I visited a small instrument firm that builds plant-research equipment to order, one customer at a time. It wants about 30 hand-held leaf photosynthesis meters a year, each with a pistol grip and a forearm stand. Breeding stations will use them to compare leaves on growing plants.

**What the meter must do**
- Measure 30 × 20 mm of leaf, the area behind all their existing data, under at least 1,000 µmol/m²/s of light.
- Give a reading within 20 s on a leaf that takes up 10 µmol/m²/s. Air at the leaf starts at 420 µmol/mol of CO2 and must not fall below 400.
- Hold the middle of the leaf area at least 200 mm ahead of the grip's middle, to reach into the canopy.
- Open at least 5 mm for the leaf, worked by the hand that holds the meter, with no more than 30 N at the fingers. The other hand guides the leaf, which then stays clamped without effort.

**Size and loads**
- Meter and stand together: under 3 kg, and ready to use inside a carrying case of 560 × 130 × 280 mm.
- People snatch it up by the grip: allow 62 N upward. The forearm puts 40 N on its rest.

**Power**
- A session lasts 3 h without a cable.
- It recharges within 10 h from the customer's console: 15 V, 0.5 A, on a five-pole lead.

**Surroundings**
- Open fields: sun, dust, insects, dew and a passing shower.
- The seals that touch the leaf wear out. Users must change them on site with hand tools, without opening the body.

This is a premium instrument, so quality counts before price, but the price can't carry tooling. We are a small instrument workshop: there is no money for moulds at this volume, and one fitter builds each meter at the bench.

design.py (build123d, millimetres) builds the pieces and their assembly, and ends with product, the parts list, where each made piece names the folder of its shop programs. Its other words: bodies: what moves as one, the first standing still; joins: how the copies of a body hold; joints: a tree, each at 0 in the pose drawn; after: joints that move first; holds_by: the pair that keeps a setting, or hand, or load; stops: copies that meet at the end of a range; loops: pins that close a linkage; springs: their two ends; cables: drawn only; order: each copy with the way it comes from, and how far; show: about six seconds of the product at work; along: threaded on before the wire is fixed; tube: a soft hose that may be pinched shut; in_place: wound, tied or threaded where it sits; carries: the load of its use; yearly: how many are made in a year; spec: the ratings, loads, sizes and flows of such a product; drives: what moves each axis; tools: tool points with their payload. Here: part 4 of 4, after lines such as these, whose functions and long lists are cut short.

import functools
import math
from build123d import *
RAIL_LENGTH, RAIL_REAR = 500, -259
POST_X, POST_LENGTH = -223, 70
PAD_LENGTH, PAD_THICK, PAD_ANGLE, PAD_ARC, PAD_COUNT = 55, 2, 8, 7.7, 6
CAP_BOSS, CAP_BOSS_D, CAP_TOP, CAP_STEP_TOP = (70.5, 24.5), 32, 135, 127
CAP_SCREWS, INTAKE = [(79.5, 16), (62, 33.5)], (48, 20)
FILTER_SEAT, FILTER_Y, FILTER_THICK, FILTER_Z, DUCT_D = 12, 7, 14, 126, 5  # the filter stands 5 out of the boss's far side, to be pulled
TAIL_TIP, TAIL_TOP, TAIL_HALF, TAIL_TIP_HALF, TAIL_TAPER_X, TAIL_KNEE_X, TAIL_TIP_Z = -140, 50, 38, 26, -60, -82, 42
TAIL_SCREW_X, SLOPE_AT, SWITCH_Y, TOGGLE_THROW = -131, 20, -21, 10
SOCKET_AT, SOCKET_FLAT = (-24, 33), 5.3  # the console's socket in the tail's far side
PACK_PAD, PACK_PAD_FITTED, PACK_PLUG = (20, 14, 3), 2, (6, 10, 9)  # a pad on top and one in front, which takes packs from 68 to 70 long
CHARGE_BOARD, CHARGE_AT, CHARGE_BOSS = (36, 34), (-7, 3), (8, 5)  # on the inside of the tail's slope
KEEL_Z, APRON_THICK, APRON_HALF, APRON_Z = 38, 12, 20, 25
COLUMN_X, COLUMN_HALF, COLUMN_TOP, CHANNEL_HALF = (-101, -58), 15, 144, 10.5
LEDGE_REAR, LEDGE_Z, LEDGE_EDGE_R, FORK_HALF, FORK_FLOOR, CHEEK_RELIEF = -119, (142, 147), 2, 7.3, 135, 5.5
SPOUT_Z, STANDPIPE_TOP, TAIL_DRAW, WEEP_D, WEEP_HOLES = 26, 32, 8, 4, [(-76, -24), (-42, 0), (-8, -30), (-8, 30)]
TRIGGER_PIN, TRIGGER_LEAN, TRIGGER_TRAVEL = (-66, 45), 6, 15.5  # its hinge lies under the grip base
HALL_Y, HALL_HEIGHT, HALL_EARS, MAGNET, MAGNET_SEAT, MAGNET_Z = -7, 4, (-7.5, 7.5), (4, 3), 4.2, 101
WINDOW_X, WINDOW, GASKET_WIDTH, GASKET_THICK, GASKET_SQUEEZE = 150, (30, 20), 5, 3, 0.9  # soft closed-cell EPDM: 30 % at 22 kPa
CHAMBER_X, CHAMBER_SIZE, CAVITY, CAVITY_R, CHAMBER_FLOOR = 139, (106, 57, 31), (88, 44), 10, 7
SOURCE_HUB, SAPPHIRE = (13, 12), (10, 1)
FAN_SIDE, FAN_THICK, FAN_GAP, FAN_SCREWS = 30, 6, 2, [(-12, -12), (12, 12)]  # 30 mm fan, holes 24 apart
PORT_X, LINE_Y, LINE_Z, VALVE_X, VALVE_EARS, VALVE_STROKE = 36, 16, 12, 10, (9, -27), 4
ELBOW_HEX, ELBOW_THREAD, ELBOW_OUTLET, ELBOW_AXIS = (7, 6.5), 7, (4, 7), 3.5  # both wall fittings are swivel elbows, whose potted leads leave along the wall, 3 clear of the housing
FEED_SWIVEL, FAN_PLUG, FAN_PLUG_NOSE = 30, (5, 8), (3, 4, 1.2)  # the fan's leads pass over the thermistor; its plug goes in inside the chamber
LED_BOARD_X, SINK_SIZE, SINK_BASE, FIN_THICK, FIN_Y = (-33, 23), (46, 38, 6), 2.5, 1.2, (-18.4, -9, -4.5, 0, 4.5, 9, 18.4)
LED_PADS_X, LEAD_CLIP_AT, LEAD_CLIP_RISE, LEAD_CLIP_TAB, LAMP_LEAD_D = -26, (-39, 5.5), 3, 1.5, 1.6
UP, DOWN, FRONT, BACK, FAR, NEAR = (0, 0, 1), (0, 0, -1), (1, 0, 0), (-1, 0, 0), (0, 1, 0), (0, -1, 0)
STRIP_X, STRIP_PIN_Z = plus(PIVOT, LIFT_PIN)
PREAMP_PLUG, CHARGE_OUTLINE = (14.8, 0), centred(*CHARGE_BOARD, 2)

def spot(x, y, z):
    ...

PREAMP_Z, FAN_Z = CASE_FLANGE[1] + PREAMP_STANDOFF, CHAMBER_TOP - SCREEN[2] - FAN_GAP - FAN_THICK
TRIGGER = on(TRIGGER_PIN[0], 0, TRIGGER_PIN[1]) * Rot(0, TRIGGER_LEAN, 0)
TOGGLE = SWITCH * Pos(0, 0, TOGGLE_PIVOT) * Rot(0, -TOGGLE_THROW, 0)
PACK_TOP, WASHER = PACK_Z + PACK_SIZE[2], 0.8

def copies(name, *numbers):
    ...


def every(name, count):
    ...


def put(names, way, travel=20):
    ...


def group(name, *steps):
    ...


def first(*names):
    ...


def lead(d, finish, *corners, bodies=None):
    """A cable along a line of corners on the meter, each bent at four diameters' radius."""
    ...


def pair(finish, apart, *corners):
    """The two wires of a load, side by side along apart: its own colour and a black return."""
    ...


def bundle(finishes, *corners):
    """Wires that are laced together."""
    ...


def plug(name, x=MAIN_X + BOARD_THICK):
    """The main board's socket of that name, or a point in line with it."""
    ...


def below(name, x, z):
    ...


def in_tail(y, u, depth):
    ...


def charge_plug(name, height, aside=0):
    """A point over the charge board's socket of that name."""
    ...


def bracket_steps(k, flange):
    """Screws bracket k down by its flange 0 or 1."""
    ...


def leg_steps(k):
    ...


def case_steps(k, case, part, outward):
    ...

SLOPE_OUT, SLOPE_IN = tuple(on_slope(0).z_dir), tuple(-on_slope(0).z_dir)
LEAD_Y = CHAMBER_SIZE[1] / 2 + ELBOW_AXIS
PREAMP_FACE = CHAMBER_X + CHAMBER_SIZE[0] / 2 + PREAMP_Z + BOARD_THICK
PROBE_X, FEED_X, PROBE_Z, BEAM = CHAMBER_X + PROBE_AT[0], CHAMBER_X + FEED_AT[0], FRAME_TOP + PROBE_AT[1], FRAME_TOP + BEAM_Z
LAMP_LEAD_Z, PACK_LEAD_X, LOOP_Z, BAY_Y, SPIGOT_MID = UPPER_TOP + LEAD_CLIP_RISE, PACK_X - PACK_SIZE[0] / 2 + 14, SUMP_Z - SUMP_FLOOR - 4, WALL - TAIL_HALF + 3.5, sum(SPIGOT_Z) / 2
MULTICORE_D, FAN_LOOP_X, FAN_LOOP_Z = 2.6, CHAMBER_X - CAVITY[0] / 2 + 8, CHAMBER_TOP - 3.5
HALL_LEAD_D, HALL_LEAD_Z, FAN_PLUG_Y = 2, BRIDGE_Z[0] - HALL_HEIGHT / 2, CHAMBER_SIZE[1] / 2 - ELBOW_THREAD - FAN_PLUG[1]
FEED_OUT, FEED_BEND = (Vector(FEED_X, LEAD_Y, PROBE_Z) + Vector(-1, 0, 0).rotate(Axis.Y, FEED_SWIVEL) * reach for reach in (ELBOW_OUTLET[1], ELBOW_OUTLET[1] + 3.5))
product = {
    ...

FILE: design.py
    # Supply: 7.2 V pack -> its plug on the charge board -> 2 A fuse -> main switch -> red and black wires -> self-resetting 1.5 A fuse on the main board.
    # The switch is the stop: it cuts every drive. The controller turns the loads off at 6.6 V; behind that stands the pack's own protection.
    # Charging: 15 V, 0.35 A from the console -> 1.1 A fuse -> blocking diode -> two-cell step-down charger, 0.55 A, which reads the pack's thermistor (white wire).
    # The diode leaves the socket dead. The console, a box of its own, also talks through this socket (five-core lead, then the two violet wires).
    # 5 V rail: step-down module, 1 A; with everything on, 0.8 A. Each load has its own transistor and keyed plug on the main board:
    # lamp 0.21 A (white two-core lead), infrared source 0.12 A (orange), fan 0.08 A (grey), pump 0.12 A (blue), valves 0.1 A each (green).
    # 3.3 V rail: low-noise regulator on the preamp board, 1 mA, for the amplifiers and the detector alone.
    # Inputs: CO2 channel, reference channel and the detector's temperature (black six-core lead), read to 16 bits against the preamp's own zero;
    # thermistor (brown, on a JST ZH plug, which mates with no other socket) and barometer; the Hall sensor for the head's lift, 5 V, 3 mA (yellow three-core lead).
    # To change the pack, the tail's one screw comes out; the tail draws back, drops and comes away sideways on its wires' 110 mm loop, and unplugs.
    # The fan's lead has a loop that lets the chamber's lid lie beside it, and unplugs there
    "cables": [
        *pair("red PVC", FAR, (PACK_LEAD_X, CHARGE_AT[1] - 1, PACK_TOP), (PACK_LEAD_X, CHARGE_AT[1] - 1, LOOP_Z), charge_plug("pack", 19.2, -1), charge_plug("pack", PACK_PLUG[2], -1)),
        lead(1.1, "white PVC", (PACK_LEAD_X, CHARGE_AT[1] + 2, PACK_TOP), (PACK_LEAD_X, CHARGE_AT[1] + 2, LOOP_Z), charge_plug("pack", 19.2, 2), charge_plug("pack", PACK_PLUG[2], 2)),
        lead(1.2, "red PVC", charge_plug("switch", 0, -1.2), charge_plug("switch", 13, -1.2), in_tail(SWITCH_Y + 6, -14, 24), in_tail(SWITCH_Y, -4.5, 24), in_tail(SWITCH_Y, -4.5, 17)),
        lead(1.2, "red PVC", charge_plug("switch", 0, 1.2), charge_plug("switch", 16, 1.2), in_tail(SWITCH_Y + 2, -12, 27), in_tail(SWITCH_Y, 4.5, 26), in_tail(SWITCH_Y, 4.5, 17)),
        lead(MULTICORE_D, "violet PVC", charge_plug("console", 0), charge_plug("console", 13), (-70, 16.5, LOOP_Z), (-44, 10, SOCKET_AT[1]), (SOCKET_AT[0], 10, SOCKET_AT[1]),
             (SOCKET_AT[0], TAIL_HALF - 14, SOCKET_AT[1])),
        *bundle(("red PVC", "black PVC", "violet PVC", "violet PVC"), charge_plug("meter", 0), charge_plug("meter", 14), (-80, -10, LOOP_Z), (-24, -10, LOOP_Z), (-24, BAY_Y, LOOP_Z), (-66, BAY_Y, LOOP_Z),
                (-66, BAY_Y, SPIGOT_MID), (-30, BAY_Y, SPIGOT_MID), (-8, -26, SPIGOT_MID), below("supply", 10, SPIGOT_MID), below("supply", 26, SPIGOT_MID), plug("supply", 26), plug("supply")),
        *pair("blue PVC", FAR, plug("pump"), plug("pump", 26), below("pump", 26, 12), (INTAKE[0] - 6, 1, 12)),
        *pair("green PVC", FAR, plug("inlet"), plug("inlet", 23), (23, 8.5, 16), (30, -3, 12.5), (38, -21, 12), (62, -21, 12), (90, -6, 5), (132, -4, 4.5), (CHAMBER_X + VALVE_X - 7, -4, 7)),
        *pair("green PVC", FAR, plug("outlet"), plug("outlet", 26), (26, 18, 14), (36, 29, 12), (62, 29, 8), (82, 8, 7), (100, 3, 10), (CHAMBER_X - VALVE_X - 7, 3, 10)),
        lead(MULTICORE_D, "black PVC", plug("preamp"), plug("preamp", 30), (55, LEAD_Y, BEAM + 1.5), (PREAMP_FACE + 2.5, LEAD_Y, BEAM), (PREAMP_FACE + 2.5, PREAMP_PLUG[0], BEAM)),
        *pair("brown PVC", UP, plug("thermistor"), plug("thermistor", 30), (55, LEAD_Y, PROBE_Z), (PROBE_X - ELBOW_OUTLET[1], LEAD_Y, PROBE_Z)),
        *pair("grey PVC", UP, plug("fan"), plug("fan", 30), (55, LEAD_Y, 54), (90, LEAD_Y, FEED_BEND.Z), FEED_BEND, FEED_OUT),
        *pair("grey PVC", UP, (FEED_X, FAN_PLUG_Y, PROBE_Z), (FEED_X, 8, PROBE_Z), (FAN_LOOP_X, 8, FAN_LOOP_Z), (FAN_LOOP_X, -1, FAN_LOOP_Z), (FEED_X - 2, -1, FAN_LOOP_Z),
              (FEED_X - 2, -10, FAN_LOOP_Z), (FAN_LOOP_X + 2, -10, FAN_LOOP_Z), (FAN_LOOP_X + 2, -19, FAN_LOOP_Z), (FEED_X - 2, -19, FAN_LOOP_Z), (FEED_X + 3, -12, FAN_Z + 3), (WINDOW_X - FAN_SIDE / 2, -12, FAN_Z + 3)),
        lead(HALL_LEAD_D, "yellow PVC", plug("lift"), plug("lift", 32), (38, -24, 92), (STRIP_X, -22, HALL_LEAD_Z), (STRIP_X, HALL_Y - 3, HALL_LEAD_Z)),
        *pair("orange PVC", UP, plug("source"), plug("source", 30), (56, 0, BEAM), (CHAMBER_X - CHAMBER_SIZE[0] / 2 - SOURCE_HUB[1] - 1.5, 0, BEAM)),
        lead(LAMP_LEAD_D, "white PVC", plug("lamp"), plug("lamp", 28), (36, -14, 62), (54, -14, 64), (64, -13, 80), (80, -2, 79.5), (90, 0, LAMP_LEAD_Z), (WINDOW_X + LED_BOARD_X[0] + 2, 0, LAMP_LEAD_Z),
             bodies=["frame"] * 3 + ["head"] * 5),
    ],
    "order": [
        first("Rail-1"),
        *[put(f"Slot nut-{k}", FRONT, RAIL_LENGTH) for k in (17, 19, 1, 5, 3, 7, 9, 13, 11, 15)],
        *[step for k in range(4) for step in leg_steps(k)],
        put(copies("Leg cap", 1, 3), NEAR), put(copies("Leg cap", 2, 4), FAR), put("Rail cap-1", FRONT), put("Rail cap-2", BACK),
        put("Post-1", UP), put(copies("Slot nut", 18, 20, 21), UP, POST_LENGTH),
        put("Post bracket-1", BACK), put("Post bracket-2", FRONT), *[bracket_steps(k, flange) for k in (8, 9) for flange in (0, 1)],
        put("Cradle socket-1", UP), put("Socket screw-1", NEAR), put("Cradle-1", UP), put("Cradle screw-1", UP),
        *[put(name, UP) for name in every("Cradle pad", PAD_COUNT)], put(every("Foot", 4), UP),
        group("meter",
              first("Frame-1"), put(copies("Skirt nut", 1, 2), FAR, 8), put(copies("Skirt nut", 3, 4), NEAR, 8), put(every("Wall nut", 2), FRONT), put(every("Board standoff", 4), BACK),
              {"put": ["Edge guard-1"], "in_place": "wound"},  # the strip is bent along the edge and pushed on
              put("Main board-1", FRONT), put(every("Board screw", 4), FRONT),
              group("chamber",
                    first("Chamber-1"), put("Cell trough-1", UP, 30), put("Cell roof-1", UP, 30), put(every("Cell screw", 4), UP, 30),
                    *case_steps(1, "Source case", "Infrared source", BACK), put(every("Case screw", 2), BACK),
                    *case_steps(2, "Detector case", "Detector", FRONT), put(every("Preamp standoff", 2), FRONT), put("Preamp board-1", FRONT), put(every("Preamp screw", 2), FRONT),
                    put("Thermistor-1", FAR), put("Lead-through-1", FAR), {"put": ["Fan plug-1"], "path": [[0, -FAN_PLUG_NOSE[1] - 0.5, 0], [0, 0, 15]]}, put("Lid O-ring-1", UP),
                    group("lid", first("Chamber lid-1"), put("Fan screen-1", DOWN), put(every("Fan spacer", 2), DOWN), put(["Fan frame-1", "Fan rotor-1"], DOWN), put(every("Fan screw", 2), DOWN), put("Leaf gasket-1", UP)),
                    put("@lid", UP), put(every("Lid screw", 4), UP)),
              put("@chamber", UP), put(every("Chamber screw", 4), DOWN), put(every("Gas port", 2), DOWN), put(every("Guide rod", 2), UP), put(every("Rod nut", 2), DOWN),
              *[step for k, way in ((1, BACK), (2, FRONT)) for step in (
                  put(f"Port tube-{k}", way, 8), {"put": [f"Valve-{k}", f"Valve plunger-{k}"], "path": [list(Vector(way) * 6), [0, 0, -20]]}, put(copies("Valve screw", k, k + 2), DOWN))],
              put("Pump-1", DOWN, 25), put(every("Pump screw", 2), UP), {"put": ["Pump tube-1"], "in_place": "threaded"},  # bowed and pushed on both barbs
              group("carriage", first("Head fitting-1"), put("Head dowel-1", NEAR), put("Carriage-1", DOWN), put("Carriage plate-1", DOWN, 35), put(every("Carriage screw", 2), UP, 30),
                    put("Lifting strip-1", NEAR), put("Magnet-1", NEAR), put(every("Fork screw", 2), NEAR)),
              put("@carriage", UP, 90), put(every("Clamp spring", 2), UP, 40),
              group("bridge", first("Bridge-1"), put("Pivot post-1", UP), put("Post screw-1", DOWN), put("Hall sensor-1", DOWN), put(every("Sensor screw", 2), DOWN)),
              put("@bridge", UP, 50), put(every("Rod top screw", 2), UP), put(every("Bridge screw", 2), BACK),  # the top screws catch while the springs are free, and draw the bridge down
              group("far half", first("Far housing-1"), put(copies("Insert M4", 2, 4), DOWN), put(copies("Small insert", 2, 4), UP), put("Insert M3-1", NEAR),
                    put("Insert M6-1", FAR), put(["Park plunger-1", "Park pin-1"], FAR),
                    group("cap", first("Tower cap-1"), put([*copies("Small insert", 5, 6), "Insert M5-1"], DOWN), put("Intake barb-1", DOWN), put("Air filter-1", FAR)),
                    put("@cap", UP), put(every("Cap screw", 2), DOWN, 10)),
              put("@far half", FAR, 60), put(copies("Housing screw", 4, 5, 6), FAR), {"put": ["Intake tube-1"], "in_place": "threaded"},  # bowed and pushed on both barbs
              put("Deck plate-1", UP), put(copies("Deck screw", 2, 4), UP),  # every lead is plugged into the main board while the near side is open
              group("near half", first("Near housing-1"), put(copies("Insert M4", 1, 3), DOWN), put(copies("Small insert", 1, 3), UP)),
              put("@near half", NEAR, 60), put([*copies("Housing screw", 1, 2, 3), "Tower screw-1"], NEAR, 50), put(copies("Deck screw", 1, 3), UP),
              group("grip", first("Grip-1"), put([*every("Lower sleeve", 2), *every("Upper sleeve", 2)], FRONT), put("Tail sleeve-1", UP), put("Stop nut-1", FRONT), put("Stop screw-1", BACK, 25), put("Thumb pad-1", DOWN),
                    group("trigger", first("Trigger-1"), put("Stop pad-1", -TRIGGER.x_axis.direction)), put("@trigger", UP, 120),
                    put("Trigger pin-1", NEAR, 40), put(every("Trigger clip", 2), DOWN)),
              put("@grip", BACK), put([*every("Large washer", 2), *copies("Small washer", 2, 3)], BACK, 10), put([*every("Lower grip screw", 2), *every("Upper grip screw", 2)], BACK, 25),
              put("Post seal-1", UP), {"put": ["Lattice lever-1"], "path": [[0, 0, 13], [-220, 0, 33]]}, put(every("Lever pin", 2), NEAR), put(copies("Pin clip", 1, 2, 3, 4), UP, 30),
              put("Rocker-1", UP, 40), put("Washer-1", NEAR), put("Hood screw-1", NEAR, 50), put("Hood nut-1", FAR), put("Cheek-1", NEAR), put("Cheek-2", FAR),
              put("Washer-2", NEAR), put("Cheek screw-1", NEAR, 30), put("Cheek nut-1", FAR), put("Tail pin-1", NEAR, 30), put(copies("Pin clip", 5, 6), UP, 6),
              group("lamp", first("Upper case-1"), put("Glass-1", DOWN), put("Leaf gasket-2", DOWN), put("LED board-1", UP), put("Heat sink-1", UP), put(every("Lamp screw", 4), UP)),
              put("@lamp", FRONT, 45), put("Small washer-1", NEAR), put("Head screw-1", NEAR),  # with the carriage parked, as for a change of gaskets
              put("Lead clip-1", UP), put("Lead clip screw-1", UP), put("Lamp cover-1", UP, 25), put(copies("Cover screw", 1, 2), NEAR), put(copies("Cover screw", 3, 4), FAR)),
        put("@meter", UP), put(every("Foot screw", 4), DOWN, 55),
        group("tail", first("Tail-1"), put(["Tail insert-1", *copies("Insert M3", 2, 3)], UP), put(copies("Small insert", 7, 8, 9, 10), SLOPE_IN, 10),
              {"put": ["Main switch-1", "Switch lever-1"], "path": [list(Vector(SLOPE_IN) * 8.1), list(TOGGLE.z_axis.direction * -15)]},
              {"put": ["Switch collar-1"], "path": [list(Vector(SLOPE_OUT) * 5.1), list(TOGGLE.z_axis.direction * 20)]},
              put("Console socket-1", FAR), put("Socket nut-1", NEAR, 12),
              group("charger", first("Charge board-1"), put("Pack plug-1", SLOPE_IN)), put("@charger", SLOPE_IN, 50), put(every("Charge board screw", 4), SLOPE_IN),
              put("Pack pad-2", BACK, 10), put("Battery pack-1", UP, 50), group("strap", first("Pack strap-1"), put("Pack pad-1", DOWN)), put("@strap", UP, 30), put(every("Strap screw", 2), UP)),
        {"put": ["@tail"], "path": [[-TAIL_DRAW, 0, 0], [0, 0, APRON_Z - TAIL_TOP - 1], [0, -2 * TAIL_HALF, 0]]}, put("Tail screw-1", UP),
    ],
    "show": [{"move": {"main switch": 2 * TOGGLE_THROW}, "seconds": 0.4}, {"move": {"trigger": TRIGGER_TRAVEL}, "seconds": 1.2},
             {"move": {"inlet valve": VALVE_STROKE, "outlet valve": VALVE_STROKE, "fan": 720}, "seconds": 0.6}, {"move": {"trigger": 0}, "seconds": 1},
             {"light": True, "move": {"inlet valve": 0, "outlet valve": 0}, "seconds": 0.3}, {"move": {"fan": 2880}, "seconds": 1.2, "steady": True},
             {"move": {"trigger": TRIGGER_TRAVEL}, "seconds": 0.9}, {"move": {"trigger": 0}, "seconds": 0.8}],
    "carries": [{"on": ["Cradle-1"], "newtons": 40}],
    "spec": {
        "grams": 2700,
        "volts": 7.2, "watts": 3, "run_hours": 3,  # the mean over a session; 4.4 W with everything on
        "work": [{"drive": "trigger", "by": "hand", "out": "head", "travel": 8, "newtons": 2}],  # the head's weight, over and above its springs
        "loads": [{"joint": "trigger", "newtons": 30}, {"on": "Grip-1", "newtons": 62, "way": UP, "at": spot(LEDGE_REAR + 10, COLUMN_HALF - 2, LEDGE_Z[0])}],  # a squeeze, and the carrying hand
        "flows": [{"of": "air", "bar": 0.1, "in": spot(CAP_BOSS[0], CAP_BOSS[1] + FILTER_Y - 2, FILTER_Z), "out": spot(CHAMBER_X - VALVE_X + 11, -LINE_Y, LINE_Z),
                   "open": {"inlet valve": VALVE_STROKE, "outlet valve": VALVE_STROKE}, "shut": {"inlet valve": 0, "outlet valve": 0}, "bore": 1.5}],
    },
}
